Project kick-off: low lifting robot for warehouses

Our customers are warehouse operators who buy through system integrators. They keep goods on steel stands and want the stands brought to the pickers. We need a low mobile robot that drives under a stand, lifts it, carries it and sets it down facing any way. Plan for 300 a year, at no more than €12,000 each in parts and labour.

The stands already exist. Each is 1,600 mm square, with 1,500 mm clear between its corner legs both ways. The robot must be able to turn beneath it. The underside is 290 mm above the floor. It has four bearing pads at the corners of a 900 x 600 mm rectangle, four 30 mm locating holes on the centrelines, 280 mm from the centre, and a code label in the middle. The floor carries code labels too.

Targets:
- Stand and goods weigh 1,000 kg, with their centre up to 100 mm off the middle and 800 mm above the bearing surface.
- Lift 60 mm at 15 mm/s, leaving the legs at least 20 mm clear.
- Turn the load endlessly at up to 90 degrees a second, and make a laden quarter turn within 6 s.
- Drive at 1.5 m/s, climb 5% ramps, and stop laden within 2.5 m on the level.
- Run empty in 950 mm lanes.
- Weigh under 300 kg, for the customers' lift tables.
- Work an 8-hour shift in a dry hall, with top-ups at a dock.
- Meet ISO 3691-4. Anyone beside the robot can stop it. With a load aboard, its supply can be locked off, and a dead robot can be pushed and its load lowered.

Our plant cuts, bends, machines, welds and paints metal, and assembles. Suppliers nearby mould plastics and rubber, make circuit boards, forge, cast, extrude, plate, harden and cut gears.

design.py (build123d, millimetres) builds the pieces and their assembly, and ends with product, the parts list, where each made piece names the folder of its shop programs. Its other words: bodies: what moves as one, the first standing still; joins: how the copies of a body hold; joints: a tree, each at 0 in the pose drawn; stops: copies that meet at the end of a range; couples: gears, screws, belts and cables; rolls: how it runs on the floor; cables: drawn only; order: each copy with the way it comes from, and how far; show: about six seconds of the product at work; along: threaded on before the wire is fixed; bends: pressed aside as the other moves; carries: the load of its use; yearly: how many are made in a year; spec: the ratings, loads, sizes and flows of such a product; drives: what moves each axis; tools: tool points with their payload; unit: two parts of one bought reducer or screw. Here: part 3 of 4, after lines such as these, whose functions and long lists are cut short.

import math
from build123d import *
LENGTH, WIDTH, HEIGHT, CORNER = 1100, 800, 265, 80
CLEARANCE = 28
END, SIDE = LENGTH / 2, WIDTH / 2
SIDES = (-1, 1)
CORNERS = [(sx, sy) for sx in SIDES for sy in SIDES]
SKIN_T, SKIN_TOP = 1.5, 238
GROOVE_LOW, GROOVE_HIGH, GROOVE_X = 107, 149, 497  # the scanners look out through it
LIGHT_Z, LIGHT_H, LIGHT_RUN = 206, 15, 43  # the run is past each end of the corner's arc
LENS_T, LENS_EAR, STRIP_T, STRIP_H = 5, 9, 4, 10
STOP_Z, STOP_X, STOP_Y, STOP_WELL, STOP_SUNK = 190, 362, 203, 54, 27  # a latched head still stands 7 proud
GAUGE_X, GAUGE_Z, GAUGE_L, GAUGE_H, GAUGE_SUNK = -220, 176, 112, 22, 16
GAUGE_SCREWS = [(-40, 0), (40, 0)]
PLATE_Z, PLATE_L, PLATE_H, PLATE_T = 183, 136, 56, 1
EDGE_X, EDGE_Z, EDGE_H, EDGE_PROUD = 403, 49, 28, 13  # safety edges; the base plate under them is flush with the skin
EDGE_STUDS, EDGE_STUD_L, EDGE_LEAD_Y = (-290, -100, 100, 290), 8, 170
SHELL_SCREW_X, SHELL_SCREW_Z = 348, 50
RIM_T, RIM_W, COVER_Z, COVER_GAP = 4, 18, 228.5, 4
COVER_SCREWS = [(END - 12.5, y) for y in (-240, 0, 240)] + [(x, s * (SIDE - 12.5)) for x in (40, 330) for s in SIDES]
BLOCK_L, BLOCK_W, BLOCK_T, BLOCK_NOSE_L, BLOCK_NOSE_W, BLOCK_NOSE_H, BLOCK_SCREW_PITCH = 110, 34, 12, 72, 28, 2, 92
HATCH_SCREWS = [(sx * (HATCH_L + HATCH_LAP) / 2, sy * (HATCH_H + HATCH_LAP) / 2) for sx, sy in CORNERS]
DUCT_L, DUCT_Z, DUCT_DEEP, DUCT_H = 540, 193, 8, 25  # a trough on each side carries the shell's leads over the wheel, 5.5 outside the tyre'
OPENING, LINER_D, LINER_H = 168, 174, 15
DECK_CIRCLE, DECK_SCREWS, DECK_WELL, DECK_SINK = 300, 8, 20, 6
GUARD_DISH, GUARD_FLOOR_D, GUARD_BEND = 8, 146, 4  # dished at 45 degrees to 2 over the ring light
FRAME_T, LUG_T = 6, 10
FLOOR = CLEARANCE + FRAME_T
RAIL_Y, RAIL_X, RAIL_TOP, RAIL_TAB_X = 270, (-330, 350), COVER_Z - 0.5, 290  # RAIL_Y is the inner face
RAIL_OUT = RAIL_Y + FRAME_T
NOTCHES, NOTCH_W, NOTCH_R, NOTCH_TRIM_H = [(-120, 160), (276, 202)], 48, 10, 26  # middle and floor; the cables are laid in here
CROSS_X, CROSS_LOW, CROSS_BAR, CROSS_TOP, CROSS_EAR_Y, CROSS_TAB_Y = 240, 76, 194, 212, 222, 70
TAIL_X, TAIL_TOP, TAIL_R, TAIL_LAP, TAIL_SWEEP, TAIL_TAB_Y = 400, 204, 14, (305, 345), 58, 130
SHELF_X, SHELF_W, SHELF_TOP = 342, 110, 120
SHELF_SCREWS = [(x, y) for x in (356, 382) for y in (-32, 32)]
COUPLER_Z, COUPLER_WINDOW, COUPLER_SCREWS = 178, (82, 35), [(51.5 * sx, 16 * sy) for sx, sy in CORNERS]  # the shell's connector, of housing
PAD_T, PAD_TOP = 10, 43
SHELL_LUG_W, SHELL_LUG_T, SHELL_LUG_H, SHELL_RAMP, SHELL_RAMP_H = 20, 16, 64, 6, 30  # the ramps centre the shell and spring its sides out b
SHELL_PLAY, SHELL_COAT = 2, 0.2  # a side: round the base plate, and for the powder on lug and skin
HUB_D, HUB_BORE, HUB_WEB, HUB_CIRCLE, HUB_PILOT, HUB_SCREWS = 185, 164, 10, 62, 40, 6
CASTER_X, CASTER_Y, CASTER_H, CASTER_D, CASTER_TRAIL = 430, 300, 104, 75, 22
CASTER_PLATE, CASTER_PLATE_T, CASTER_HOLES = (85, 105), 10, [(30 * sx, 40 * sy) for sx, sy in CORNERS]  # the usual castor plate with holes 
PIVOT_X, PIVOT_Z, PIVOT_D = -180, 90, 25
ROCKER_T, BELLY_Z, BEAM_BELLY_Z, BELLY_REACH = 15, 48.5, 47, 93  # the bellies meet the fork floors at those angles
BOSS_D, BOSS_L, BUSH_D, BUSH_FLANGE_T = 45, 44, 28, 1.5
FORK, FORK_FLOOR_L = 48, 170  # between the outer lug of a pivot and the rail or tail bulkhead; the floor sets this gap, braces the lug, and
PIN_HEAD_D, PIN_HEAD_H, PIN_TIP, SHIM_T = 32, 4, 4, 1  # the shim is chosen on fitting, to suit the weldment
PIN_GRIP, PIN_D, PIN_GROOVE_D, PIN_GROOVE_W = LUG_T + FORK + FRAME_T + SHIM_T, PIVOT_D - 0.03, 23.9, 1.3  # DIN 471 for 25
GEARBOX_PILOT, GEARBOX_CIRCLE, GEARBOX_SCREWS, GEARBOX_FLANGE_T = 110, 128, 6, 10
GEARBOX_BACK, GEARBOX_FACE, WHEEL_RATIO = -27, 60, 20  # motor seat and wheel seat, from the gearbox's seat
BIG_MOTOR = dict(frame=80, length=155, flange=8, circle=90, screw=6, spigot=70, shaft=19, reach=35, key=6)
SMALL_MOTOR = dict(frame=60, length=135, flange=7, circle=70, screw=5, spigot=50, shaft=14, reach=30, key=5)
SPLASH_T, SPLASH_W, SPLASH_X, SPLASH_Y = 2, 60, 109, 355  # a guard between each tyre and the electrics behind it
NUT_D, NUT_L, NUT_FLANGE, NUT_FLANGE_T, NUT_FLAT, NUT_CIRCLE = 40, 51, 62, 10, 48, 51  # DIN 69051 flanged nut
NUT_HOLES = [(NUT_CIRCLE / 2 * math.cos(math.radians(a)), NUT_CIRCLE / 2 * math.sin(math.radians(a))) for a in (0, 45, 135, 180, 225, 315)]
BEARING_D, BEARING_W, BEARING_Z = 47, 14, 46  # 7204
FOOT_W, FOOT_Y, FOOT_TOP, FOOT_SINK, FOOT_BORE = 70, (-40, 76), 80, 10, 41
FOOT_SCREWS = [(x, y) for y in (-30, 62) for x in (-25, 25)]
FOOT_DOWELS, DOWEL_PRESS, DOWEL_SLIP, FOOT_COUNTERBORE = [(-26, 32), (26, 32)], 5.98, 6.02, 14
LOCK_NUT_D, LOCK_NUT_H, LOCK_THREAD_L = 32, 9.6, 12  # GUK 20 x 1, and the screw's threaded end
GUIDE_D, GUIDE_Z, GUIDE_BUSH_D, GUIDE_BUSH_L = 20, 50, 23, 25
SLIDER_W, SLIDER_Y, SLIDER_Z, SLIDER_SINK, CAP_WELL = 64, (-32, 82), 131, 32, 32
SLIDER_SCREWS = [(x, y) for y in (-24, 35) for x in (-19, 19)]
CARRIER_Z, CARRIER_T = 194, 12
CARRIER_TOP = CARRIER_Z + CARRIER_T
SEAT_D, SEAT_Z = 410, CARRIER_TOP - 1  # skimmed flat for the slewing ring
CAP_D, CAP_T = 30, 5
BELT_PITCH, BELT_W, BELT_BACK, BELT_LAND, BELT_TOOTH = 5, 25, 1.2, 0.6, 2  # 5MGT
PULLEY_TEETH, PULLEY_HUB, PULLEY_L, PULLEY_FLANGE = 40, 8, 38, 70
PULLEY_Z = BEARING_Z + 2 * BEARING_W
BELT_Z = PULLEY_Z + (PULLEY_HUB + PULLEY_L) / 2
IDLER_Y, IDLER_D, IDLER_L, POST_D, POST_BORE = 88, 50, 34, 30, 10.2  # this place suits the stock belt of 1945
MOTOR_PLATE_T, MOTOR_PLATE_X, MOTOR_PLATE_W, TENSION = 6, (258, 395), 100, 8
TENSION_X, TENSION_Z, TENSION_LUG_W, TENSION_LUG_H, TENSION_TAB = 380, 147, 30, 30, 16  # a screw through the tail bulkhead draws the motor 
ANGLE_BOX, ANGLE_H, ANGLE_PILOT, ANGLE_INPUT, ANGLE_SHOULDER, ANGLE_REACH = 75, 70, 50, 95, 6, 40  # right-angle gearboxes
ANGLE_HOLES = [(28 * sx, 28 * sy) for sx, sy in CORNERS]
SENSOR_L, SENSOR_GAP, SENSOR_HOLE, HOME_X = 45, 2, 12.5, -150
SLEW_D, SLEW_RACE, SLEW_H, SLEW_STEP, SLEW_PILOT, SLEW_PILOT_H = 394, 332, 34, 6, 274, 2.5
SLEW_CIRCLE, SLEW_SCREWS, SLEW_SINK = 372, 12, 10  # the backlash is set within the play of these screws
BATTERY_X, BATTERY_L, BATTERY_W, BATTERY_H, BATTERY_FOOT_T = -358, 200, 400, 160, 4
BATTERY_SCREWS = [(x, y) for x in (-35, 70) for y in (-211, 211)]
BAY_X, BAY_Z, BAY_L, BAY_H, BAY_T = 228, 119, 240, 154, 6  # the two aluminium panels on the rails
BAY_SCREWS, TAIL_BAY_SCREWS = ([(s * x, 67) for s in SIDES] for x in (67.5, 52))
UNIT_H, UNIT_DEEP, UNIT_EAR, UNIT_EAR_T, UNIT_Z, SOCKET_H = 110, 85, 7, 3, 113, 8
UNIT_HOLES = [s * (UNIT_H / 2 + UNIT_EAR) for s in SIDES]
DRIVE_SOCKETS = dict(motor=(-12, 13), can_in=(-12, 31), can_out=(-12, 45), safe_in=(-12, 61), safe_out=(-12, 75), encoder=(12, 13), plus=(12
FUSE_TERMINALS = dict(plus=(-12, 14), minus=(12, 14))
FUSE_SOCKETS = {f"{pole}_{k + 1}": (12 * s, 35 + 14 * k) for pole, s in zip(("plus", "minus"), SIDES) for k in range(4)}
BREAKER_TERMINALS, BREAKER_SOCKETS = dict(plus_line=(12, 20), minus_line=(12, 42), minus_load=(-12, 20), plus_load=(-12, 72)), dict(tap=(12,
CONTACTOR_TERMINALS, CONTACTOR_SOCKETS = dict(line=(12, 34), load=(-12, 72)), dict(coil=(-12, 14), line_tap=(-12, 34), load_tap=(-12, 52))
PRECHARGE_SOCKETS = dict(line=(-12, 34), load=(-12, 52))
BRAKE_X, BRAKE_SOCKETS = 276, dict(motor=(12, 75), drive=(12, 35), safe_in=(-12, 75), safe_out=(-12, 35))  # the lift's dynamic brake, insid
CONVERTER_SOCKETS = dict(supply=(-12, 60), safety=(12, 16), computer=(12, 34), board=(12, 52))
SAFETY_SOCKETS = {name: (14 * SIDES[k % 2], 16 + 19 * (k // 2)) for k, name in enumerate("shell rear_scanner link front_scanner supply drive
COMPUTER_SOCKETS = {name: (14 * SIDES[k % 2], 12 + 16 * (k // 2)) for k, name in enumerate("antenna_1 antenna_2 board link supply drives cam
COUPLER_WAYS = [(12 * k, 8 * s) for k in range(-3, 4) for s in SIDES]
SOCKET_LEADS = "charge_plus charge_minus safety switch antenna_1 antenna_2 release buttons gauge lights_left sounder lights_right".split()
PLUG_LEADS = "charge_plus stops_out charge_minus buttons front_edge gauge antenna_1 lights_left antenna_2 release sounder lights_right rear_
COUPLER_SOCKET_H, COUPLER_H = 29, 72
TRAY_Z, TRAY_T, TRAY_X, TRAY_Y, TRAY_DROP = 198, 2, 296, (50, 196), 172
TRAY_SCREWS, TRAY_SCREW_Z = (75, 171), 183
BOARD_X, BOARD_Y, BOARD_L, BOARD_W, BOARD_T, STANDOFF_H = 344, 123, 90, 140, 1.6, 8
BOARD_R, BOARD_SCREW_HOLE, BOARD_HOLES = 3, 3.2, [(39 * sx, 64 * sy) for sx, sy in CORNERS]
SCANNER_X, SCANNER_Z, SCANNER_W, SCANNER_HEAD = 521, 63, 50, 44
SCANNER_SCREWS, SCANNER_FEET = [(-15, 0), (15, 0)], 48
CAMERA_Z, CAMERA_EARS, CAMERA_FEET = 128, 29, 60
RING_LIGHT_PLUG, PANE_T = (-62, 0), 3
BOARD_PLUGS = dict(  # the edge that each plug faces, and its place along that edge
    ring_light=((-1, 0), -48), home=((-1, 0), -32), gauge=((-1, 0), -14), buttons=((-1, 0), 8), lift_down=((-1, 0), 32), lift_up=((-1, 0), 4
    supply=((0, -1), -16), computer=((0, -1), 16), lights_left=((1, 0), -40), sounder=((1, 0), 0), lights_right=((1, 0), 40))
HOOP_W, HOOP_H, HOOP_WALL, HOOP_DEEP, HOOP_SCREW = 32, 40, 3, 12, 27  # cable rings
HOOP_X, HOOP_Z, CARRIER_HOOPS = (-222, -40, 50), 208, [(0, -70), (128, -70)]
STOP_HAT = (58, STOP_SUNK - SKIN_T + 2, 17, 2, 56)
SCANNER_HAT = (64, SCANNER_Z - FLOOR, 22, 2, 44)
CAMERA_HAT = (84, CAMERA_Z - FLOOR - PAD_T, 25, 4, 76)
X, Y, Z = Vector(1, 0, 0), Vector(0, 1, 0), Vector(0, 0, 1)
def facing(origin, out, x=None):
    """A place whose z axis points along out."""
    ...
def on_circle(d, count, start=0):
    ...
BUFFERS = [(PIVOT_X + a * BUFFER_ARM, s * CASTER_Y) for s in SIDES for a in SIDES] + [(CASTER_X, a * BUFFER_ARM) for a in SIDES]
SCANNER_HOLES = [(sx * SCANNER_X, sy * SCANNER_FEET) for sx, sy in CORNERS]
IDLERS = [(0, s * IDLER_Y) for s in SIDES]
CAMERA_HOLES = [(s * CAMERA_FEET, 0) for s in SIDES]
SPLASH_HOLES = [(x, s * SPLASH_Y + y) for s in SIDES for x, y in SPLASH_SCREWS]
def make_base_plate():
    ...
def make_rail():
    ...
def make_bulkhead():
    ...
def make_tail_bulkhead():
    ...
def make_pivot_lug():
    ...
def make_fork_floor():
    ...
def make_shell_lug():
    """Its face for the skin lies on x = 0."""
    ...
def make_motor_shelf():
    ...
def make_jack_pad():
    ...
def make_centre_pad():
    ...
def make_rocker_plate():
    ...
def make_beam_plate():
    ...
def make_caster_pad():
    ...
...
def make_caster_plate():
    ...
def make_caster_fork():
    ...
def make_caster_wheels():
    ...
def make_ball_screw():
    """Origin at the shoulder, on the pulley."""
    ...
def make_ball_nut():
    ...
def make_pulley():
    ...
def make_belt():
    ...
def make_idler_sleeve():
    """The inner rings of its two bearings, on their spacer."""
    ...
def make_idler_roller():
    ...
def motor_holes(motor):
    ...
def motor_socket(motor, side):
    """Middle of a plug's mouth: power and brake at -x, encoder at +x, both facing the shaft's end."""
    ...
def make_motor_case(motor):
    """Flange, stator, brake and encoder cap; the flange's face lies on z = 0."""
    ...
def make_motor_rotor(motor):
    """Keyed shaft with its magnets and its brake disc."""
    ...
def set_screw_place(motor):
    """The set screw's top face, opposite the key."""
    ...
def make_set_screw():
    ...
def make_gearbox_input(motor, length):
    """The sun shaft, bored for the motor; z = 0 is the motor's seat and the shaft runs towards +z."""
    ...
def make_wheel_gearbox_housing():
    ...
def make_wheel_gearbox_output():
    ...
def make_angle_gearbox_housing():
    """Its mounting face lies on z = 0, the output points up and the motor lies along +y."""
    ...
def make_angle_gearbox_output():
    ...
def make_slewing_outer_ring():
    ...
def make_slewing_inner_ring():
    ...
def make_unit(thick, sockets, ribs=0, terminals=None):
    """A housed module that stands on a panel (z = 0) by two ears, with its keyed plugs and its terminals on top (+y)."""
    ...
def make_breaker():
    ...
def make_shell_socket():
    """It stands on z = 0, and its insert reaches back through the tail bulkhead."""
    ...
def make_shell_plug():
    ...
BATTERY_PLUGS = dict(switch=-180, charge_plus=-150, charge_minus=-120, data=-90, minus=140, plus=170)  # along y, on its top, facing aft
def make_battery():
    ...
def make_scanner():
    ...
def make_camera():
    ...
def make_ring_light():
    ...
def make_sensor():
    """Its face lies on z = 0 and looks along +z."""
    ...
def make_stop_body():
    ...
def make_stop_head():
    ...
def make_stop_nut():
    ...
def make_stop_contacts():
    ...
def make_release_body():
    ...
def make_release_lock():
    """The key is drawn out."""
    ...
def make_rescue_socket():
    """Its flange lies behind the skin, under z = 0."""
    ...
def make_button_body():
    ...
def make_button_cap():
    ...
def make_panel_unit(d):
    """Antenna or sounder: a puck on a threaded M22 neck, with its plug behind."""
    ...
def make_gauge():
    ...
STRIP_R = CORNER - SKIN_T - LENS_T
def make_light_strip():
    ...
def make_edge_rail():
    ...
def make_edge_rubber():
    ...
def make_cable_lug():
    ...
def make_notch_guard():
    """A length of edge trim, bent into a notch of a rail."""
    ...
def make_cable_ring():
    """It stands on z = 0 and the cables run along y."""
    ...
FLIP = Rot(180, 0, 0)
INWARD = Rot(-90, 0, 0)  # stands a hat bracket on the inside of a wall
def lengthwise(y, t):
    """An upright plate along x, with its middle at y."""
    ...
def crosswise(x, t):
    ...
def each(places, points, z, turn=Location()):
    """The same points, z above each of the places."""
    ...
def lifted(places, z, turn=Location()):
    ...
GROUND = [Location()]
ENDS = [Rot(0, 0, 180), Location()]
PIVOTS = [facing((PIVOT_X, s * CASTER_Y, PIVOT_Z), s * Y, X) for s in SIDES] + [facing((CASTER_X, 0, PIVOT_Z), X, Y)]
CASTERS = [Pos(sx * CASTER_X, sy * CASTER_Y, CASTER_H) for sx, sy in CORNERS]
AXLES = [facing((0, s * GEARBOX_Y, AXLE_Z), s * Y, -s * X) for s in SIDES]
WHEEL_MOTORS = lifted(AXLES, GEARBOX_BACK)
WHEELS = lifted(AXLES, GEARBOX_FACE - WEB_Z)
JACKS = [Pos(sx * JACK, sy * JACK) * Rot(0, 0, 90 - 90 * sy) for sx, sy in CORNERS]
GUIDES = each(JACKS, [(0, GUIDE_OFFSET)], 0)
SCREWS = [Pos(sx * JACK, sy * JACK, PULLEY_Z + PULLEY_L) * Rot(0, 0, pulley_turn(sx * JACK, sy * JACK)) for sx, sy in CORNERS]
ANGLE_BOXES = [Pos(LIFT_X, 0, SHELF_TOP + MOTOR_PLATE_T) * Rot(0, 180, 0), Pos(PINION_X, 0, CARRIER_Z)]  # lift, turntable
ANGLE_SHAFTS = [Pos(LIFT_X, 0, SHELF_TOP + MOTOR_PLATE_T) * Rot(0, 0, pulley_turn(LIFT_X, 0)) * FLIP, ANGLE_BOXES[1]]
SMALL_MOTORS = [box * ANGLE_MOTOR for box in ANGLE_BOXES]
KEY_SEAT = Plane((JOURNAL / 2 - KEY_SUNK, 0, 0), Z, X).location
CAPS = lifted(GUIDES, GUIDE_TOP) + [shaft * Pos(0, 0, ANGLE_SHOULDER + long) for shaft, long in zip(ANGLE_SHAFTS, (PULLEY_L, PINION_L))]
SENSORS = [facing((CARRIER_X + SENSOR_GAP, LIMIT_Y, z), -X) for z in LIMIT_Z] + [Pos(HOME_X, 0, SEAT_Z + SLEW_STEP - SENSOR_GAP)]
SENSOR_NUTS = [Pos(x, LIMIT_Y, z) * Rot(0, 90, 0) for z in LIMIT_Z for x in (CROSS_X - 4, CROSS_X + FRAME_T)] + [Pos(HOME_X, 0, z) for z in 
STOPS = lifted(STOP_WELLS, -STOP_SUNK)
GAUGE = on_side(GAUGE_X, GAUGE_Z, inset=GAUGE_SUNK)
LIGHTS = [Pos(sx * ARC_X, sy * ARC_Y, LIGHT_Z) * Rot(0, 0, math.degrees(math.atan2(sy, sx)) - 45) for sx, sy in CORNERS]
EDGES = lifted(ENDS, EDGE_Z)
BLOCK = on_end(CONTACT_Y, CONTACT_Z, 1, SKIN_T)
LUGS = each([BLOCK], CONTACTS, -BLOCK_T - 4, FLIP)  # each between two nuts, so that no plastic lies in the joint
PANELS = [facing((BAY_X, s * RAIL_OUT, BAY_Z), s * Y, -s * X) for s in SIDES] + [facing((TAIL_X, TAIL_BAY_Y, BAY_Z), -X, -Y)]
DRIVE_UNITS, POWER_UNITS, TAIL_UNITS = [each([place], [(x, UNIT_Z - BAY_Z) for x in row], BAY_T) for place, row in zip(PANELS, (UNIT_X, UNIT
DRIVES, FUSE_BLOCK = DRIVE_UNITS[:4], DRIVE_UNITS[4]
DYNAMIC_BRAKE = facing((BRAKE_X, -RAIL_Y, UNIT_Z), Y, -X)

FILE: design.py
COUPLER = facing((TAIL_X + FRAME_T, 0, COUPLER_Z), X, Y)
BOARD = Pos(BOARD_X, BOARD_Y, TRAY_Z + STANDOFF_H)
BATTERY = Pos(BATTERY_X, 0, FLOOR)
SCANNERS = [end * Pos(SCANNER_X, 0, SCANNER_Z) * Rot(0, 0, 180) for end in ENDS]
CAMERAS = [Pos(0, 0, CAMERA_Z - CAMERA_HAT[3]) * FLIP, Pos(0, 0, CAMERA_Z) * Rot(0, 0, 90)]
HOOPS = [facing((x, s * RAIL_OUT, HOOP_Z), s * Y, -Z) for s in SIDES for x in HOOP_X] + [facing((x, y, CARRIER_Z), -Z, -Y) for x, y in CARRIER_HOOPS]


def put(piece, places):
    return [place * piece for place in places]


if __name__ == "__main__":
    assembly = Compound(children=[
        Pos(0, 0, CLEARANCE) * make_base_plate(),  # Base plate-1
        *put(make_rail(), [lengthwise(s * (RAIL_Y + FRAME_T / 2), FRAME_T) for s in SIDES]),  # Rail
        *put(make_bulkhead(), [crosswise(s * (CROSS_X + FRAME_T / 2), FRAME_T) for s in SIDES]),  # Bulkhead
        Location() * make_tail_bulkhead(),  # Tail bulkhead-1
        *put(make_pivot_lug(), [Pos(PIVOT_X, 0) * lengthwise(s * (CASTER_Y + (FORK + LUG_T) / 2), LUG_T) for s in SIDES] + [crosswise(CASTER_X + (FORK + LUG_T) / 2, LUG_T)]),  # Pivot lug
        *put(make_fork_floor(), [Pos(PIVOT_X, s * CASTER_Y, FLOOR) for s in SIDES] + [Pos(CASTER_X, 0, FLOOR) * Rot(0, 0, 90)]),  # Fork floor
        *put(make_shell_lug(), [facing((sx * SHELL_SCREW_X - sy * SHELL_LUG_W / 2, sy * (SIDE - SKIN_T - SHELL_COAT), 0), sy * X, sy * Y) for sx, sy in CORNERS]),  # Shell lug
        Pos(0, 0, SHELF_TOP - LUG_T) * make_motor_shelf(),  # Motor shelf-1
        *put(make_jack_pad(), lifted(JACKS, FLOOR)),  # Jack pad
        Pos(0, 0, FLOOR) * make_centre_pad(),  # Centre pad-1
        *put(make_dowel(), each(JACKS, FOOT_DOWELS, FLOOR + 1)),  # Dowel
        *put(make_buffer(), each(GROUND, BUFFERS, FLOOR)),  # Buffer
        *put(make_rocker_plate(), [lengthwise(s * CASTER_Y, ROCKER_T) for s in SIDES]),  # Rocker plate
        crosswise(CASTER_X, ROCKER_T) * make_beam_plate(),  # Beam plate-1
        *put(make_pivot_boss(), PIVOTS),  # Pivot boss
        *put(make_pivot_bush(), [pivot * turn * Pos(0, 0, BOSS_L / 2) for pivot in PIVOTS for turn in (Location(), FLIP)]),  # Pivot bush
        *put(make_pivot_pin(), lifted(PIVOTS, FORK / 2 + LUG_T)),  # Pivot pin
        *put(make_ring(35, PIVOT_D + 0.1, SHIM_T), lifted(PIVOTS, FORK / 2 + LUG_T - PIN_GRIP)),  # Pin shim
        *put(make_shaft_circlip(), lifted(PIVOTS, FORK / 2 + LUG_T - PIN_GRIP - 1.25)),  # Pin circlip
        *put(make_caster_pad(), CASTERS),  # Caster pad
        *put(make_caster_plate(), CASTERS),  # Caster plate
        *put(make_caster_fork(), CASTERS),  # Caster fork
        *put(make_caster_wheels(), each(CASTERS, [(CASTER_TRAIL, 0)], CASTER_D / 2 - CASTER_H, INWARD)),  # Caster wheels
        *put(make_socket_screw(8, 20), each(CASTERS, CASTER_HOLES, -CASTER_PLATE_T, FLIP)),  # Caster screw
        *put(make_wheel_gearbox_housing(), AXLES),  # Wheel gearbox housing
        *put(make_wheel_gearbox_output(), AXLES),  # Wheel gearbox output
        *put(make_gearbox_input(BIG_MOTOR, 29.8 - GEARBOX_BACK), WHEEL_MOTORS),  # Wheel gearbox input
        *put(make_socket_screw(8, 25), each(AXLES, on_circle(GEARBOX_CIRCLE, GEARBOX_SCREWS), GEARBOX_FLANGE_T)),  # Wheel gearbox screw
        *put(make_motor_case(BIG_MOTOR), WHEEL_MOTORS),  # Wheel motor case
        *put(make_motor_rotor(BIG_MOTOR), WHEEL_MOTORS),  # Wheel motor rotor
        *put(make_socket_screw(6, 20), each(WHEEL_MOTORS, motor_holes(BIG_MOTOR), -BIG_MOTOR["flange"], FLIP)),  # Wheel motor screw
        *put(make_wheel_hub(), WHEELS),  # Wheel hub
        *put(make_tyre(), WHEELS),  # Tyre
        *put(make_socket_screw(8, 20), each(AXLES, on_circle(HUB_CIRCLE, HUB_SCREWS), GEARBOX_FACE + HUB_WEB)),  # Wheel screw
        *put(make_splash_guard(), [Pos(0, s * SPLASH_Y) * Plane.XZ.location for s in SIDES]),  # Splash guard
        *put(make_button_screw(5, 8), each(GROUND, SPLASH_HOLES, FLOOR + SPLASH_T)),  # Splash guard screw
        *put(make_jack_foot(), lifted(JACKS, PAD_TOP)),  # Jack foot
        *put(make_socket_screw(8, 35), each(JACKS, FOOT_SCREWS, FOOT_TOP - FOOT_SINK)),  # Foot screw
        *put(make_bearing_outer_ring(), [jack * Pos(0, 0, BEARING_Z + k * BEARING_W) for jack in JACKS for k in (0, 1)]),  # Jack bearing outer ring

        *put(make_bearing_inner_ring(), [jack * Pos(0, 0, BEARING_Z + k * BEARING_W) for jack in JACKS for k in (0, 1)]),  # Jack bearing inner ring
        *put(make_bore_circlip(), lifted(JACKS, PULLEY_Z + 0.02)),  # Bearing circlip
        *put(make_ball_screw(), SCREWS),  # Ball screw
        *put(make_ball_nut(), lifted(JACKS, SLIDER_Z)),  # Ball nut
        *put(make_lock_nut(), lifted(JACKS, BEARING_Z - LOCK_NUT_H)),  # Lock nut
        *put(make_pulley(), lifted(SCREWS, -PULLEY_L) + lifted(ANGLE_SHAFTS[:1], ANGLE_SHOULDER)),  # Pulley
        *put(make_key(), lifted(SCREWS, -PULLEY_L / 2, KEY_SEAT) + lifted(ANGLE_SHAFTS, (ANGLE_SHOULDER + ANGLE_REACH) / 2, KEY_SEAT)),  # Key
        *put(make_slider(), lifted(JACKS, SLIDER_Z)),  # Slider
        *put(make_socket_screw(6, 25), each(JACKS, NUT_HOLES, SLIDER_Z - NUT_FLANGE_T, FLIP)),  # Nut screw
        *put(make_ring(GUIDE_BUSH_D, GUIDE_D + 0.04, GUIDE_BUSH_L), lifted(GUIDES, SLIDER_Z + 6)),  # Guide bush
        *put(make_guide_shaft(), lifted(GUIDES, GUIDE_Z)),  # Guide shaft
        *put(make_stop_tube(), lifted(GUIDES, FOOT_TOP)),  # Stop tube
        *put(make_socket_screw(8, 20), lifted(GUIDES, PAD_TOP, FLIP)),  # Guide screw
        *put(make_end_cap(), CAPS),  # End cap
        *put(make_button_screw(8, 20), lifted(CAPS, CAP_T)),  # Cap screw
        Pos(0, 0, BELT_Z - BELT_W / 2) * make_belt(),  # Belt-1
        *put(make_idler_post(), each(GROUND, IDLERS, FLOOR + PAD_T)),  # Idler post
        *put(make_idler_sleeve(), each(GROUND, IDLERS, BELT_Z - IDLER_L / 2)),  # Idler sleeve
        *put(make_idler_roller(), each(GROUND, IDLERS, BELT_Z - IDLER_L / 2)),  # Idler roller
        *put(make_socket_screw(10, 80), each(GROUND, IDLERS, BELT_Z + IDLER_L / 2)),  # Idler screw
        Pos(0, 0, SHELF_TOP) * make_motor_plate(),  # Motor plate-1
        crosswise(TENSION_X + LUG_T / 2, LUG_T) * make_tension_lug(),  # Tension lug-1
        facing((TAIL_X + FRAME_T, 0, TENSION_Z), X) * make_socket_screw(8, 30),  # Tension screw-1
        *put(make_ring(16, 8.4, 1.6), each(GROUND, SHELF_SCREWS, SHELF_TOP + MOTOR_PLATE_T)),  # Motor plate washer
        *put(make_socket_screw(8, 20), each(GROUND, SHELF_SCREWS, SHELF_TOP + MOTOR_PLATE_T + 1.6)),  # Motor plate screw
        ANGLE_BOXES[0] * make_angle_gearbox_housing(),  # Lift gearbox housing-1
        ANGLE_SHAFTS[0] * make_angle_gearbox_output(),  # Lift gearbox output-1
        SMALL_MOTORS[0] * make_gearbox_input(SMALL_MOTOR, ANGLE_INPUT - 22.2),  # Lift gearbox input-1
        ANGLE_BOXES[1] * make_angle_gearbox_housing(),  # Turn gearbox housing-1
        ANGLE_SHAFTS[1] * make_angle_gearbox_output(),  # Turn gearbox output-1
        SMALL_MOTORS[1] * make_gearbox_input(SMALL_MOTOR, ANGLE_INPUT - 22.2),  # Turn gearbox input-1
        *put(make_button_screw(6, 20), each(ANGLE_BOXES[:1], ANGLE_HOLES, MOTOR_PLATE_T) + each(ANGLE_BOXES[1:], ANGLE_HOLES, SEAT_Z - CARRIER_Z)),  # Angle gearbox screw
        *put(make_motor_case(SMALL_MOTOR), SMALL_MOTORS),  # Servo case
        *put(make_motor_rotor(SMALL_MOTOR), SMALL_MOTORS),  # Servo rotor
        *put(make_socket_screw(5, 16), each(SMALL_MOTORS, motor_holes(SMALL_MOTOR), -SMALL_MOTOR["flange"], FLIP)),  # Servo screw
        *put(make_set_screw(), [seat * set_screw_place(BIG_MOTOR) for seat in WHEEL_MOTORS] + [seat * set_screw_place(SMALL_MOTOR) for seat in SMALL_MOTORS]),  # Set screw
        Pos(0, 0, CARRIER_Z) * make_carrier(),  # Carrier-1
        *put(make_socket_screw(8, 25), each(JACKS, SLIDER_SCREWS, CARRIER_TOP)),  # Slider screw
        ANGLE_SHAFTS[1] * Pos(0, 0, ANGLE_SHOULDER) * make_pinion(),  # Pinion-1
        Pos(0, 0, SEAT_Z) * make_slewing_outer_ring(),  # Slewing outer ring-1
        Pos(0, 0, SEAT_Z) * make_slewing_inner_ring(),  # Slewing inner ring-1
        *put(make_socket_screw(8, 35), each(GROUND, SLEW_HOLES, SEAT_Z + SLEW_H - SLEW_SINK)),  # Slewing ring screw
        *put(make_sensor(), SENSORS),  # Position sensor
        *put(make_nut(12, 17, 4), SENSOR_NUTS),  # Sensor nut
        Pos(0, 0, SEAT_Z) * make_camera_pane(),  # Camera pane-1
        Pos(0, 0, SEAT_Z + PANE_T) * make_ring_light(),  # Ring light-1
        *put(make_ring(9, 4.3, 0.8), each(GROUND, RING_LIGHT_HOLES, CARRIER_Z, FLIP)),  # Ring light washer
        *put(make_socket_screw(4, 25), each(GROUND, RING_LIGHT_HOLES, CARRIER_Z - 0.8, FLIP)),  # Ring light screw
        Pos(0, 0, HEIGHT) * make_deck_plate(),  # Deck plate-1
        Pos(0, 0, HEIGHT - LINER_H - GUARD_DISH) * make_gear_guard(),  # Gear guard-1
        *put(make_button_screw(10, 30), each(GROUND, DECK_HOLES, HEIGHT - DECK_SINK)),  # Deck screw
        *put(make_cone(), each(GROUND, CONES, HEIGHT)),  # Locating cone
        Pos(0, 0, HEIGHT - LINER_H) * make_opening_rim(),  # Opening rim-1
        Location() * make_left_skin(),  # Left skin-1
        Location() * make_right_skin(),  # Right skin-1
        *put(make_groove_floor(), lifted(ENDS, GROOVE_LOW - SKIN_T)),  # Groove floor
        *put(make_groove_roof(), lifted(ENDS, GROOVE_HIGH)),  # Groove roof
        *put(make_groove_wall(), [end * crosswise(GROOVE_X - SKIN_T / 2, SKIN_T) for end in ENDS]),  # Groove wall
        *put(make_shell_rim(), lifted(ENDS, COVER_Z - RIM_T)),  # Shell rim
        *put(make_stop_bracket(), lifted(STOP_WELLS, -SKIN_T, INWARD)),  # Stop bracket
        on_side(GAUGE_X, GAUGE_Z, inset=SKIN_T) * INWARD * make_gauge_pocket(),  # Gauge pocket-1
        *put(make_cable_duct(), [facing((0, s * (SIDE - SKIN_T), DUCT_Z), -s * X, -s * Y) for s in SIDES]),  # Cable duct
        *put(make_button_screw(8, 12), SHELL_SCREWS),  # Shell screw
        ENDS[0] * Pos(0, 0, COVER_Z) * make_top_cover(),  # Top cover-1
        Pos(0, 0, COVER_Z) * make_rear_top_cover(),  # Rear top cover-1
        *put(make_button_screw(4, 6), each(ENDS, COVER_SCREWS, COVER_Z + SKIN_T)),  # Cover screw
        HATCH * make_service_hatch(),  # Service hatch-1
        *put(make_clinch_nut(4), each([HATCH], HATCH_SCREWS, -SKIN_T, FLIP)),  # Hatch nut
        *put(make_button_screw(4, 6), each([HATCH], HATCH_SCREWS, SKIN_T)),  # Hatch screw
        *put(make_light_lens(), lifted(LIGHTS, -LIGHT_H / 2)),  # Light lens
        *put(make_light_strip(), LIGHTS),  # Light strip
        on_end(0, PLATE_Z, -1) * make_number_plate(),  # Number plate-1
        *put(make_edge_rail(), EDGES),  # Safety edge rail
        *put(make_edge_rubber(), EDGES),  # Safety edge
        *put(make_nut(4, 7, 3.2), [edge * facing((END - SKIN_T, y, 0), -X) for edge in EDGES for y in EDGE_STUDS]),  # Edge nut
        *put(make_edge_clip(), [facing((0, sy * SIDE, EDGE_Z), sx * sy * Z, sx * X) for sx, sy in CORNERS]),  # Edge clip
        *put(make_tapping_screw(), lifted(CLIP_SCREWS, SKIN_T)),  # Clip screw
        *put(make_stop_body(), STOPS),  # Emergency stop body
        *put(make_stop_head(), STOPS),  # Emergency stop head
        *put(make_stop_nut(), lifted(STOPS, -STOP_HAT[3] - 6)),  # Emergency stop nut
        *put(make_stop_contacts(), STOPS),  # Emergency stop contacts
        RELEASE * make_release_body(),  # Brake release body-1
        RELEASE * make_release_lock(),  # Brake release lock-1
        RELEASE * Pos(0, 0, -SKIN_T - 6) * make_stop_nut(),  # Brake release nut-1
        RELEASE * make_stop_contacts(),  # Brake release contacts-1
        RESCUE * Pos(0, 0, -SKIN_T) * make_rescue_socket(),  # Rescue socket-1
        RESCUE * make_nut(16, 18, 2),  # Rescue socket nut-1
        *put(make_button_body(), BUTTONS),  # Push button body
        *put(make_button_cap(), BUTTONS),  # Push button cap
        *put(make_ring(21, 12.2, 1.1), lifted(BUTTONS[:2], 1.2)),  # White button ring
        *put(make_ring(21, 12.2, 1.1), lifted(BUTTONS[2:], 1.2)),  # Orange button ring
        *put(make_nut(22, 25, 3), lifted(BUTTONS, -SKIN_T - 3)),  # Push button nut
        GAUGE * make_gauge(),  # Battery gauge-1
        *put(make_socket_screw(3, 6), each([GAUGE], GAUGE_SCREWS, -SKIN_T, FLIP)),  # Gauge screw
        *put(make_panel_unit(46), PUCKS[:2]),  # Antenna
        *put(make_panel_unit(30), PUCKS[2:]),  # Sounder
        *put(make_nut(22, 25, 3), lifted(PUCKS, -SKIN_T - 3)),  # Panel nut
        BLOCK * make_contact_block(),  # Contact block-1
        *put(make_button_screw(5, 12), each([BLOCK], BLOCK_SCREWS, SKIN_T)),  # Contact block screw
        *put(make_charging_contact(), each([BLOCK], CONTACTS, BLOCK_NOSE_H)),  # Charging contact
        *put(make_nut(8, 13, 4), lifted(LUGS, -4)),  # Contact back nut
        *put(make_cable_lug(), LUGS),  # Cable lug
        *put(make_nut(8, 13, 6.8), lifted(LUGS, 1)),  # Contact nut
        BATTERY * make_battery(),  # Battery-1
        *put(make_socket_screw(6, 10), each([BATTERY], BATTERY_SCREWS, BATTERY_FOOT_T)),  # Battery screw
        *put(make_electrics_panel(), PANELS[:2]),  # Electrics panel
        PANELS[2] * make_computer_panel(),  # Computer panel-1
        *put(make_button_screw(6, 12), each(PANELS[:2], BAY_SCREWS, BAY_T) + each(PANELS[2:], TAIL_BAY_SCREWS, BAY_T)),  # Panel screw
        POWER_UNITS[0] * make_breaker(),  # Main breaker-1
        *put(make_unit(40, CONTACTOR_SOCKETS, terminals=CONTACTOR_TERMINALS), POWER_UNITS[1:3]),  # Contactor
        POWER_UNITS[3] * make_unit(36, PRECHARGE_SOCKETS, 7),  # Precharge resistor-1
        POWER_UNITS[4] * make_unit(40, CONVERTER_SOCKETS, 7),  # Converter-1
        *put(make_unit(40, DRIVE_SOCKETS, 7), DRIVES),  # Servo drive
        FUSE_BLOCK * make_unit(40, FUSE_SOCKETS, terminals=FUSE_TERMINALS),  # Fuse block-1
        TAIL_UNITS[0] * make_unit(56, COMPUTER_SOCKETS, 7),  # Navigation computer-1
        TAIL_UNITS[1] * make_unit(45, SAFETY_SOCKETS),  # Safety controller-1
        DYNAMIC_BRAKE * make_unit(40, BRAKE_SOCKETS, 7),  # Dynamic brake-1
        *put(make_socket_screw(4, 8), each(DRIVE_UNITS + POWER_UNITS + TAIL_UNITS + [DYNAMIC_BRAKE], [(0, y) for y in UNIT_HOLES], UNIT_EAR_T)),  # Unit screw
        COUPLER * make_shell_socket(),  # Shell socket-1
        COUPLER * make_shell_plug(),  # Shell plug-1
        *put(make_socket_screw(4, 8), each([COUPLER], COUPLER_SCREWS, 4)),  # Shell socket screw
        Plane.XZ.location * make_board_tray(),  # Board tray-1
        *put(make_clinch_nut(5), [facing((TAIL_X - TRAY_T, y, TRAY_SCREW_Z), -X) for y in TRAY_SCREWS]),  # Tray nut
        *put(make_button_screw(5, 12), [facing((TAIL_X + FRAME_T, y, TRAY_SCREW_Z), X) for y in TRAY_SCREWS]),  # Tray screw
        *put(make_ring(4.2, 3, STANDOFF_H), each([BOARD], BOARD_HOLES, -STANDOFF_H)),  # Standoff
        BOARD * make_io_board(),  # IO board-1
        *put(make_button_screw(3, 6), each([BOARD], BOARD_HOLES, BOARD_T)),  # Board screw
        *put(make_scanner_bracket(), [facing((e * SCANNER_X, 0, FLOOR), X, Y) for e in SIDES]),  # Scanner bracket
        *put(make_scanner(), SCANNERS),  # Laser scanner
        *put(make_socket_screw(4, 8), each(SCANNERS, [(y, x) for x, y in SCANNER_SCREWS], -SCANNER_HAT[3], FLIP)),  # Scanner screw
        Pos(0, 0, FLOOR + PAD_T) * Plane.XZ.location * make_camera_bracket(),  # Camera bracket-1
        *put(make_camera(), CAMERAS),  # Camera
        *put(make_socket_screw(4, 8), each(CAMERAS, on_circle(2 * CAMERA_EARS, 2), 3)),  # Camera screw
        *put(make_button_screw(5, 8), each(GROUND, SCANNER_HOLES, FLOOR + SCANNER_HAT[3])),  # Scanner bracket screw
        *put(make_button_screw(5, 12), each(GROUND, CAMERA_HOLES, FLOOR + PAD_T + CAMERA_HAT[3])),  # Camera bracket screw
        *put(make_notch_guard(), [Pos(x, s * (RAIL_Y + FRAME_T / 2), z) * Plane.XZ.location for s in SIDES for x, z in NOTCHES]),  # Notch guard
        *put(make_cable_ring(), HOOPS),  # Cable ring
        *put(make_button_screw(5, 8), each(HOOPS, [(HOOP_SCREW, 0)], HOOP_WALL)),  # Cable ring screw
    ])


# ================================================================ harness
BEND = 3.5  # radius of a cable's bends, in diameters
RED, DARK, ORANGE, GREY, YELLOW, BLUE = (f"{colour} rubber" for colour in ("#b82020", "black", "#e07018", "#8a8d90", "#e0c020", "#2858b0"))


def spot(place, x=0, y=0, z=0):
    return (place * Pos(x, y, z)).position


def sockets_of(place, sockets):
    return {name: spot(place, x, UNIT_H / 2 + SOCKET_H, z) for name, (x, z) in sockets.items()}


BREAKER, K1, K2, PRECHARGE, CONVERTER = map(sockets_of, POWER_UNITS, (BREAKER_TERMINALS | BREAKER_SOCKETS, *2 * [CONTACTOR_TERMINALS | CONTACTOR_SOCKETS], PRECHARGE_SOCKETS, CONVERTER_SOCKETS))
FUSES = sockets_of(FUSE_BLOCK, FUSE_TERMINALS | FUSE_SOCKETS)
BRAKE = sockets_of(DYNAMIC_BRAKE, BRAKE_SOCKETS)
SOCKET, PLUG = [{name: spot(COUPLER, *at, z) for name, at in zip(leads, COUPLER_WAYS)} for leads, z in ((SOCKET_LEADS, -FRAME_T), (PLUG_LEADS, COUPLER_H))]
COMPUTER, SAFETY = map(sockets_of, TAIL_UNITS, (COMPUTER_SOCKETS, SAFETY_SOCKETS))
LEFT_DRIVE, RIGHT_DRIVE, TURN_DRIVE, LIFT_DRIVE = BUS = [sockets_of(place, DRIVE_SOCKETS) for place in DRIVES]
LEFT_MOTOR, RIGHT_MOTOR, LIFT_MOTOR, TURN_MOTOR = [dict(motor=spot(seat, *motor_socket(size, -1)), encoder=spot(seat, *motor_socket(size, 1)))
                                                   for seat, size in zip(WHEEL_MOTORS + SMALL_MOTORS, 2 * [BIG_MOTOR] + 2 * [SMALL_MOTOR])]
PACK = {name: spot(BATTERY, 10, y, BATTERY_H + 10) for name, y in BATTERY_PLUGS.items()}
IO = {name: spot(BOARD, ex * BOARD_L / 2 or along, ey * BOARD_W / 2 or along, BOARD_T + 3.4) for name, ((ex, ey), along) in BOARD_PLUGS.items()}
STOP_ENDS = [[spot(stop, s * 9.8, 0, -40) for s in SIDES] for stop in STOPS]
RELEASE_ENDS = [spot(RELEASE, 6, s * 12, -47) for s in SIDES]
LIGHT_ENDS = [[spot(light, 8 - LIGHT_RUN, STRIP_R - STRIP_T - 4), spot(light, STRIP_R - STRIP_T - 4, 8 - LIGHT_RUN)] for light in LIGHTS]
BUTTON_ENDS = [[spot(button, s * 4, 0, -35) for s in SIDES] for button in BUTTONS]


def lay(body, d, corners):
    """The points of a cable that runs straight from corner to corner."""
    corners, r = [Vector(c) for c in corners], BEND * d
    ways = [(b - a).normalized() for a, b in zip(corners, corners[1:])]
    points = [(corners[0], ways[0])]
    for at, before, after in zip(corners[1:], ways, ways[1:]):
        half = math.radians(before.get_angle(after)) / 2
        crown = at + (after - before).normalized() * r * (1 / math.cos(half) - 1)
        points += [(at - before * r * math.tan(half), before), (crown, (before + after).normalized()), (at + after * r * math.tan(half), after)]
    points.append((corners[-1], ways[-1]))
    points = [p for p, q in zip(points, points[1:]) if p is points[0] or (q[0] - p[0]).length > 1.5] + points[-1:]
    return [[body, [round(v, 2) for v in at], [round(v, 3) for v in way]] for at, way in points]


def cable(d, finish, *corners, rides=None):
    """rides: the body and the corners of a first stretch that moves; from there it hangs free to the chassis."""
    return {"d": d, "finish": finish, "through": (lay(rides[0], d, rides[1:]) if rides else []) + lay("chassis", d, corners)}


def from_wheel(hand, plug, y):
    """A wheel motor's cable is tied on the motor and hangs free in a level bow to the rail's deep notch, so that the rocker's swing hardly changes its length."""
    return f"{hand} rocker", plug, (plug.X, y, plug.Z), (-47, y, plug.Z)


LANE_Y, LANE_Z, LANE_PITCH, UNDER_STOP = SIDE - SKIN_T - 4.2, DUCT_Z + 4, 4.3, STOP_Z - STOP_HAT[4] / 2 - 4  # the shell's leads lie one above the other along each side


def lane(x, s, k):
    """A point in the duct on side s, on the kth lead from the bottom."""
    return x, s * LANE_Y, LANE_Z + k * LANE_PITCH


def under_stop(x, s, j):
    """A point on the jth of the leads that are tied under a stop's bracket on side s."""
    return x, s * LANE_Y, UNDER_STOP - j * LANE_PITCH


def climb(e, s, j, k):
    """The two corners by which that lead climbs into its lane, at the duct's end e."""
    x = DUCT_L / 2 + 18 - 2.5 * j
    return under_stop(e * (x + 30), s, j), lane(e * x, s, k)


def link(d, finish, a, b, out=Z):
    """A short arch between two neighbouring sockets."""
    rise = out * (BEND * d + 2)
    return cable(d, finish, a, a + rise, b + rise, b)


#   48 V: the LFP battery, with its own protection and main switch, gives 60 A, and 120 A for 10 s. 10 mm2 leads to the two-pole breaker
#     (63 A, lockable, behind the hatch); plus goes on through K1 and K2 to the fuse block, minus to its minus bar. From there each drive has
#     its own pair of 4 mm2 and its own fuse: left and right 40 A, turn and lift 20 A.
#     K1 closes first and fills the drives' capacitors through 22 ohm (2.4 A at most); K2 bridges the resistor after 1 s.
#   Charging: 30 A on 6 mm2 from the two rear contacts, through the shell's connector, to the battery's charge port, which keeps them dead off the dock.
#   24 V: the converter hangs on the breaker's 10 A tap, ahead of the contactors. Its fused outputs feed the safety controller with the scanners,
#     contactor and relay coils and brakes (4 A), the computer with the cameras (3 A), and the board (2 A).
#   Motors: each has the drive of its name, an orange cable for its phases and spring brake, and a grey one for its encoder. The wheel motors take
#     20 A, 60 A peak, on 2.5 mm2; turn and lift 11 A on 1.5 mm2. The computer commands the drives over CANopen; the safety controller has
#     a separate two-channel chain to them. The frame carries no current, nothing is wired on the turning deck, and there is no fan.
#   Stopping: the drives ramp down, laden at 0.6 m/s2, and only then is torque cut and the brakes fall (safe stop 1). After a scanner's stop the
#     contactors stay in, and the robot goes on by itself. The six stop buttons (two channels, in series) and the two safety edges then also drop
#     K1 and K2, whose mirror contacts are read back, and need the orange reset button.
#     From full speed a stop takes 2.1 m on the level and up to 3.4 m down a 5% slope. The scanners' fields cover both, and the longer one
#     is switched in before a descent. Wherever a field is cut back, as for docking, the safety controller allows
#     0.05 m/s: 2 mm to switch an edge, 2.5 in the 50 ms that follow and 2.1 on the ramp make 6.6 of the 10 that the edge gives.
#   Push buttons: the first white one switches the battery on and off, the second starts, and the orange one resets the safety controller.
#   Rescue: only while it is held, the key switch passes 24 V from the socket beside it to the wheel brakes, to push the robot, or to the lift's brake.
#     The lift motor's lead runs through the dynamic brake, whose relay is pulled in by the stop chain only while the drives may give torque. Dead or stopped,
#     it shorts the three phases through 1 ohm each, and only then does its fourth contact pass the lift's release line on to the spring brake.
#     The rated load puts 0.41 N m on the rotor, which 3.6 A hold at 1,000 rpm: the deck sinks at 5 mm/s, and the resistors take 38 W for 12 s.
#   Board: inputs for the lift's two limit sensors, the turntable's home sensor and the start button; outputs for the four corner lights,
#     the ring light, the buttons' lamps, the gauge and the sounder. A lift encoder that disagrees with a limit sensor tells of a jumped belt.
#     Its supply has a Micro-Fit 3.0 plug and its RS-485 line a JST PH; the others are JST XH, with one pin-out for each pin count.
CABLES = [
    # 48 V
    cable(7, RED, PACK["plus"], (-321, 170, 204), (-321, 216, 204), (-321, 237, 184), (-273, 285, 184), (-249, 285, 208), (90, 285, 208), (108, 302, 208),
          (126, 302, 190), BREAKER["plus_line"]),  # battery plus
    cable(7, DARK, PACK["minus"], (-312, 140, 204), (-312, 285, 204), (-273, 285, 166), (-240, 285, 199), (36, 285, 199), (54, 303, 199), (75, 303, 220), (96, 324, 220),
          (126, 324, 190), BREAKER["minus_line"]),  # battery minus
    link(7, RED, BREAKER["plus_load"], K1["line"]), link(7, RED, K1["load"], K2["line"]),  # breaker and contactors in series
    link(3, RED, K2["line_tap"], PRECHARGE["line"]), link(3, RED, PRECHARGE["load"], K2["load_tap"]),  # precharge resistor across K2
    cable(7, RED, K2["load"], (240, 354, 211), (294, 300, 211), (252, 258, 211), (252, -243, 211), (306, -296, 211), FUSES["plus"]),  # plus to the fuse block
    cable(7, DARK, BREAKER["minus_load"], (150, 302, 223), (240, 302, 223), (270, 273, 223), (270, 243, 193), (252, 225, 193), (252, -240, 193), (252, -258, 211),
          (291, -296, 211), (330, -296, 211), FUSES["minus"]),  # minus to the fuse block
    cable(5, RED, FUSES["plus_1"], (306, -317, 196), (327, -339, 196), (348, -339, 175), (348, -303, 175), (348, -303, 211), (324, -327, 211), (150, -327, 211),
          LEFT_DRIVE["plus"]),  # left drive, plus
    cable(5, DARK, FUSES["minus_1"], (330, -317, 211), (195, -320, 211), (180, -320, 196), (150, -349, 196), LEFT_DRIVE["minus"]),  # left drive, minus
    cable(5, RED, FUSES["plus_2"], (306, -331, 190), (306, -315, 205), (291, -300, 205), (249, -300, 205), (222, -327, 205), (195, -327, 205), RIGHT_DRIVE["plus"]),  # right drive, plus
    cable(5, DARK, FUSES["minus_2"], (330, -331, 199), (303, -303, 199), (240, -303, 199), (195, -349, 199), RIGHT_DRIVE["minus"]),  # right drive, minus
    cable(5, RED, FUSES["plus_3"], (306, -345, 187), (306, -327, 205), (240, -327, 205), TURN_DRIVE["plus"]),  # turn drive, plus
    cable(5, DARK, FUSES["minus_3"], (330, -345, 196), (291, -345, 196), (267, -321, 196), (240, -349, 196), TURN_DRIVE["minus"]),  # turn drive, minus
    cable(5, RED, FUSES["plus_4"], (306, -359, 223), (306, -312, 223), (285, -312, 202), (285, -327, 187), LIFT_DRIVE["plus"]),  # lift drive, plus
    cable(5, DARK, FUSES["minus_4"], (330, -359, 187), (330, -330, 217), (285, -330, 217), (285, -349, 199), LIFT_DRIVE["minus"]),  # lift drive, minus
    cable(6, GREY, BREAKER["tap"], (126, 348, 199), (189, 285, 199), (273, 285, 199), (330, 342, 199), CONVERTER["supply"]),  # converter, both poles
    cable(6, RED, SOCKET["charge_plus"], (366, -36, 170), (366, -81, 214), (366, -249, 214), (366, -273, 190), (333, -306, 190), (207, -306, 190), (174, -306, 223),
          (150, -306, 223), (132, -306, 205), (-233, -306, 205), (-249, -306, 220), (-291, -264, 220), (-291, -249, 204), (-291, -150, 204), PACK["charge_plus"]),  # charging plus
    cable(6, DARK, SOCKET["charge_minus"], (360, -36, 186), (360, -69, 220), (360, -264, 220), (360, -285, 199), (-228, -285, 199), (-252, -285, 175), (-282, -285, 204),
          (-282, -120, 204), PACK["charge_minus"]),  # charging minus

    cable(4, GREY, SOCKET["switch"], (378, -24, 186), (378, -45, 208), (378, -243, 208), (378, -267, 184), (342, -303, 184), (129, -303, 184), (117, -303, 196),
          (105, -291, 196), (-261, -291, 196), (-270, -291, 204), (-297, -291, 204), (-297, -180, 204), PACK["switch"]),  # on/off button to the battery
    # Motors with their brakes, and encoders
    cable(10, ORANGE, (-131, -273, 168), (-131, -321, 168), (-84, -321, 217), (-57, -295, 217), (126, -295, 217), LEFT_DRIVE["motor"],
          rides=from_wheel("left", LEFT_MOTOR["motor"], -193)),  # left motor
    cable(5, GREY, (-113, -273, 165), (-113, -312, 165), (-84, -312, 196), (132, -312, 196), (150, -295, 196), LEFT_DRIVE["encoder"],
          rides=from_wheel("left", LEFT_MOTOR["encoder"], -207)),  # left encoder
    cable(10, ORANGE, (-117, 273, 168), (-117, 312, 168), (-183, 312, 168), (-231, 312, 217), (-288, 255, 217), (-252, 219, 217), (-252, -219, 217), (-288, -255, 217),
          (-249, -294, 217), (-141, -294, 217), (-90, -345, 217), (-51, -306, 217), (81, -306, 217), (120, -345, 217), (171, -295, 217), RIGHT_DRIVE["motor"],
          rides=from_wheel("right", RIGHT_MOTOR["motor"], 193)),  # right motor
    cable(5, GREY, (-134, 273, 166), (-134, 294, 166), (-171, 294, 202), (-270, 294, 202), (-270, 267, 202), (-254, 249, 202), (-254, -240, 202), (-279, -267, 202),
          (-234, -312, 202), (177, -312, 202), (195, -295, 202), RIGHT_DRIVE["encoder"], rides=from_wheel("right", RIGHT_MOTOR["encoder"], 176)),  # right encoder
    cable(8, ORANGE, LIFT_MOTOR["motor"], (264, 186, 151.5), (264, 117, 220), (243, 96, 220), (259, -96, 218), (263, -180, 203), (264, -195, 188), BRAKE["motor"]),  # lift motor to its dynamic brake
    cable(8, ORANGE, BRAKE["drive"], (264, -235, 224), (261, -295, 219), LIFT_DRIVE["motor"]),  # and on to its drive
    cable(5, GREY, LIFT_MOTOR["encoder"], (264, 180, 170.5), (264, 129, 220), (285, 108, 220), (252, 75, 220), (263, -80, 225), (272, -190, 224), (270, -256, 223),
          (268, -287, 214), (285, -295, 184), LIFT_DRIVE["encoder"]),  # lift encoder
    cable(8, ORANGE, (222, 50, 184), (252, 50, 184), (251, -16, 183), (257, -66, 187), (267, -112, 198), (278, -274, 223), (258, -294, 223), (216, -295, 190), TURN_DRIVE["motor"],
          rides=("carrier", TURN_MOTOR["motor"], TURN_MOTOR["motor"] - 62 * Y)),  # turn motor
    cable(5, GREY, (222, 66, 168), (259, 66, 168), (259, 15, 220), (281, -31, 211), (301, -118, 213), (283, -277, 219), (262, -295, 217), (240, -295, 196),
          TURN_DRIVE["encoder"], rides=("carrier", TURN_MOTOR["encoder"], TURN_MOTOR["encoder"] - 62 * Y)),  # turn encoder
    # 24 V
    cable(4, GREY, CONVERTER["safety"], (306, 298, 223), (291, 282, 223), (291, -102, 223), (340, -151, 223), SAFETY["supply"]),  # safety controller
    cable(4, GREY, CONVERTER["computer"], (306, 316, 184), (294, 316, 196), (294, 316, 217), (294, -9, 217), (294, -24, 202), (350, -81, 202), COMPUTER["supply"]),  # computer
    cable(4, GREY, CONVERTER["board"], (306, 334, 208), (357, 282, 208), (357, 246, 208), (357, 231, 193), (357, 48, 193), (345, 36, 193), (328, 36, 211), IO["supply"]),  # board
    # Stop circuit
    cable(6, YELLOW, SOCKET["safety"], (354, -24, 170), (354, -69, 214), (354, -151, 214), (378, -151, 190), SAFETY["shell"]),  # stop buttons, edges and reset button
    cable(4, YELLOW, SAFETY["coil_1"], (321, -151, 184), (288, -151, 217), (288, 312, 217), (249, 351, 217), (195, 296, 217), K1["coil"]),  # coil and mirror contact of K1
    cable(4, YELLOW, SAFETY["coil_2"], (321, -179, 184), (321, -141, 223), (285, -105, 223), (285, 270, 223), (258, 296, 223), (240, 296, 205), K2["coil"]),  # coil and mirror contact of K2
    link(5, YELLOW, SAFETY["drives"], BRAKE["safe_in"]),  # safe stop, safe torque off and 24 V for the brakes; first to the dynamic brake's coil
    cable(5, YELLOW, BRAKE["safe_out"], (288, -235, 185), (289, -276, 219), (272, -328, 223), (261, -343, 183), LIFT_DRIVE["safe_in"]),  # on to the drives; the lift's release line comes back in it
    *[link(5, YELLOW, a["safe_out"], b["safe_in"]) for a, b in zip(BUS[1:], BUS)],  # the same and the two release lines, from drive to drive
    cable(4, YELLOW, SOCKET["release"], (366, 0, 170), (366, -51, 220), (366, -309, 220), (348, -309, 202), (300, -357, 202), (126, -357, 202), LEFT_DRIVE["safe_out"]),  # release lines, into the far end of that chain
    cable(4, BLUE, spot(SCANNERS[0], SCANNER_W / 2 + 8, 0, 20), (-462, 0, 83), (-462, -114, 196), (-462, -222, 196), (-387, -297, 196), (90, -297, 196),
          (102, -297, 184), (126, -321, 184), (159, -321, 217), (282, -321, 217), (303, -300, 217), (359, -300, 217), (359, -276, 193), (359, -258, 211),
          (359, -179, 211), SAFETY["front_scanner"]),  # front scanner
    cable(4, BLUE, spot(SCANNERS[1], SCANNER_W / 2 + 8, 0, 20), (471, 0, 83), (471, -27, 55), (471, -179, 208), (378, -179, 208), SAFETY["rear_scanner"]),  # rear scanner
    # Computer
    cable(4, BLUE, COMPUTER["drives"], (350, -109, 190), (372, -109, 211), (372, -282, 211), (342, -282, 211), (330, -294, 211), (330, -313, 193), (261, -313, 193),
          LIFT_DRIVE["can_in"]),  # CANopen to the drives
    *[link(4, BLUE, a["can_out"], b["can_in"]) for a, b in zip(BUS[1:], BUS)],  # and from drive to drive; the last one terminates it
    cable(4, BLUE, COMPUTER["link"], (366, -109, 184), (381, -109, 199), (381, -129, 199), (359, -151, 199), SAFETY["link"]),  # Ethernet to the safety controller and the scanners
    cable(4, BLUE, spot(CAMERAS[0], 0, 30, 20), (0, -48, 104), (228, -48, 104), (318, -48, 193), (318, -81, 193), COMPUTER["camera_down"]),  # floor camera
    cable(4, BLUE, spot(CAMERAS[1], 0, 30, 20), (-51, 0, 148), (-51, -39, 109), (-39, -51, 109), (225, -51, 109), (312, -51, 196), (334, -51, 196), (334, -81, 196),
          COMPUTER["camera_up"]),  # rack camera
    cable(3, DARK, SOCKET["antenna_1"], (352, -12, 170), (352, -33, 170), (352, -54, 190), (382, -81, 190), COMPUTER["antenna_1"]),  # left antenna
    cable(3, DARK, SOCKET["antenna_2"], (387, -12, 186), (387, -24, 199), (396, -33, 199), (396, -93, 199), (382, -109, 199), COMPUTER["antenna_2"]),  # right antenna
    cable(4, GREY, PACK["data"], (-305, -90, 204), (-305, 255, 204), (-263, 300, 204), (-171, 300, 204), (-159, 300, 217), (-141, 283, 217), (283, 283, 217),
          (281, -81, 217), (304, -81, 193), (334, -109, 193), COMPUTER["battery"]),  # battery management
    cable(4, GREY, COMPUTER["board"], (366, -81, 193), (348, -81, 211), (348, -60, 211), (360, -48, 211), IO["computer"]),  # RS-485 to the board
    # Board
    cable(4, GREY, IO["lights_left"], (405, 83, 211), (405, 57, 211), (384, 36, 211), (384, 12, 186), SOCKET["lights_left"]),  # left lights
    cable(4, GREY, IO["lights_right"], (414, 163, 211), (414, 141, 190), (414, 114, 217), (414, 54, 217), (384, 54, 217), (384, 24, 186), SOCKET["lights_right"]),  # right lights
    cable(4, GREY, IO["sounder"], (411, 123, 211), (411, 24, 211), (378, 24, 211), (378, 24, 170), SOCKET["sounder"]),  # sounder
    cable(4, GREY, IO["buttons"], (273, 131, 211), (273, 111, 190), (273, 96, 205), (273, 75, 205), (348, 0, 205), (366, 0, 186), SOCKET["buttons"]),  # push buttons
    cable(4, GREY, IO["gauge"], (264, 109, 211), (264, 87, 211), (339, 12, 211), (381, 12, 170), SOCKET["gauge"]),  # gauge
    cable(3, DARK, spot(SENSORS[0], z=-SENSOR_L), (282, 245, 133), (282, 245, 211), (282, 155, 211), IO["lift_down"]),  # lower limit of the lift
    cable(3, DARK, spot(SENSORS[1], z=-SENSOR_L), (282, 245, 189), (282, 171, 189), (282, 171, 211), IO["lift_up"]),  # upper limit of the lift
    cable(3, DARK, (235, 6, 198), (235, 48, 198), (235, 60, 187), (264, 91, 187), (264, 91, 211), IO["home"],
          rides=("carrier", spot(SENSORS[2], z=-SENSOR_L), (-150, 0, 153), (-150, -78, 153), (-100, -78, 153), (-70, -78, 168), (140, -78, 168))),  # turntable's home sensor
    cable(3, DARK, (229, 6, 198), (229, 75, 198), (252, 75, 175), (288, 75, 211), IO["ring_light"],
          rides=("carrier", (*RING_LIGHT_PLUG, CARRIER_Z - 2), (-62, 0, 168), (-62, -66, 168), (140, -66, 168))),  # ring light
    # In the shell, from its plug; these lift off with it. Those that run forward are tied to the groove's roof, under the stops' brackets and in the ducts
    cable(6, RED, PLUG["charge_plus"], (501, -36, 170), (501, -63, 196), (480, -84, 196), (480, -150, 130), (480, -150, 39), (528.5, -150, 39), spot(LUGS[0], 0, 24, 4)),  # charging plus
    cable(6, DARK, PLUG["charge_minus"], (504, -24, 170), (504, -87, 170), (480, -110, 170), (480, -110, 39), (528.5, -110, 39), spot(LUGS[1], 0, 24, 4)),  # charging minus
    cable(4, YELLOW, PLUG["stops_out"], (543, -36, 186), (543, -51, 172), (543, -315, 172), (543, -333, 190), STOP_ENDS[2][1]),  # stop chain to the rear left stop
    cable(4, YELLOW, STOP_ENDS[2][0], (336, -333, 190), (336, -363, 214), lane(297, -1, 4), lane(-297, -1, 4), (-336, -363, 214), (-336, -333, 190), STOP_ENDS[1][1]),  # on to the front left stop
    cable(4, YELLOW, STOP_ENDS[1][0], (-540, -333, 190), (-540, 168, 190), (-483, 168, 190), STOP_ENDS[0][0]),  # on to the front stop
    cable(4, YELLOW, STOP_ENDS[0][1], (-483, 246, 190), (-396, 333, 190), STOP_ENDS[4][0]),  # on to the front right stop
    cable(4, YELLOW, STOP_ENDS[4][1], (-336, 333, 190), (-336, 363, 206), lane(-297, 1, 2), lane(297, 1, 2), (336, 363, 206), (336, 333, 190), STOP_ENDS[5][0]),  # on to the rear right stop
    cable(4, YELLOW, STOP_ENDS[5][1], (396, 333, 190), (483, 246, 190), STOP_ENDS[3][1]),  # on to the rear stop
    cable(4, YELLOW, STOP_ENDS[3][0], (483, 177, 190), (519, 177, 154), (519, 36, 154), (486, 36, 186), PLUG["stops_in"]),  # stop chain back
    cable(4, YELLOW, PLUG["front_edge"], (534, -12, 170), (534, -120, 170), (497, -190, 154), (497, -376, 154), under_stop(479, -1, 1), *climb(1, -1, 1, 2), *climb(-1, -1, 1, 2)[::-1],
          under_stop(-472, -1, 1), (-490, -376, 154), (-490, -225, 154), (-476, -200, 154), (-476, -170, 154), (-476, -170, 49), spot(EDGES[0], END - 8, EDGE_LEAD_Y)),  # front safety edge
    cable(4, YELLOW, PLUG["rear_edge"], (498, 36, 170), (498, 69, 170), (478, 69, 151), (478, 120, 100), (525, 120, 100), (525, 170, 49),
          spot(EDGES[1], END - 8, EDGE_LEAD_Y)),  # rear safety edge
    cable(4, YELLOW, PLUG["release"], (504, 12, 186), (537, 12, 154), (537, 200, 154), (490, 247, 154), (490, 376, 154), under_stop(472, 1, 1), *climb(1, 1, 1, 0), lane(-283, 1, 0),
          (-315, 336, 147), (-346, 336, 147), RELEASE_ENDS[1]),  # release switch
    cable(4, GREY, RELEASE_ENDS[0], (-346, 336, 123), (-324, 336, 123), (-303, 357, 123), (-303, 369, 135), (-292, 381, 135), spot(RESCUE, z=-SKIN_T - 7.5)),  # its 24 V from outside
    cable(4, GREY, PLUG["buttons"], (504, -24, 186), (537, -24, 154), (537, -110, 154), (492, -180, 153), (492, -362, 153), (476, -378, 153), under_stop(450, -1, 2), *climb(1, -1, 2, 1),
          lane(-283, -1, 1), (-301, -LANE_Y, 168), (-310, -348, 168), (-310, -348, 135), BUTTON_ENDS[2][1]),  # push buttons
    *[link(4, GREY, a[0], b[1], Y) for a, b in zip(BUTTON_ENDS[1:], BUTTON_ENDS)],  # from button to button
    cable(4, GREY, PLUG["gauge"], (525, -12, 186), (525, -45, 153), (525, -100, 153), (487, -170, 153), (487, -350, 153), (472, -365, 153), under_stop(436, -1, 3), *climb(1, -1, 3, 0),
          lane(-281, -1, 0), (-292, -357, 176), (-220, -357, 176), spot(GAUGE, z=-10)),  # gauge
    cable(4, GREY, PLUG["lights_left"], (543, 0, 186), (543, -18, 206), (543, -240, 206), (519, -264, 206), (519, -285, 206), LIGHT_ENDS[2][0]),  # rear left light
    cable(4, GREY, LIGHT_ENDS[2][1], (435, -369, 206), (435, -369, 178), under_stop(415, -1, 0), *climb(1, -1, 0, 3), *climb(-1, -1, 0, 3)[::-1], under_stop(-415, -1, 0),
          (-435, -369, 178), (-435, -369, 206), LIGHT_ENDS[0][0]),  # on to the front left light
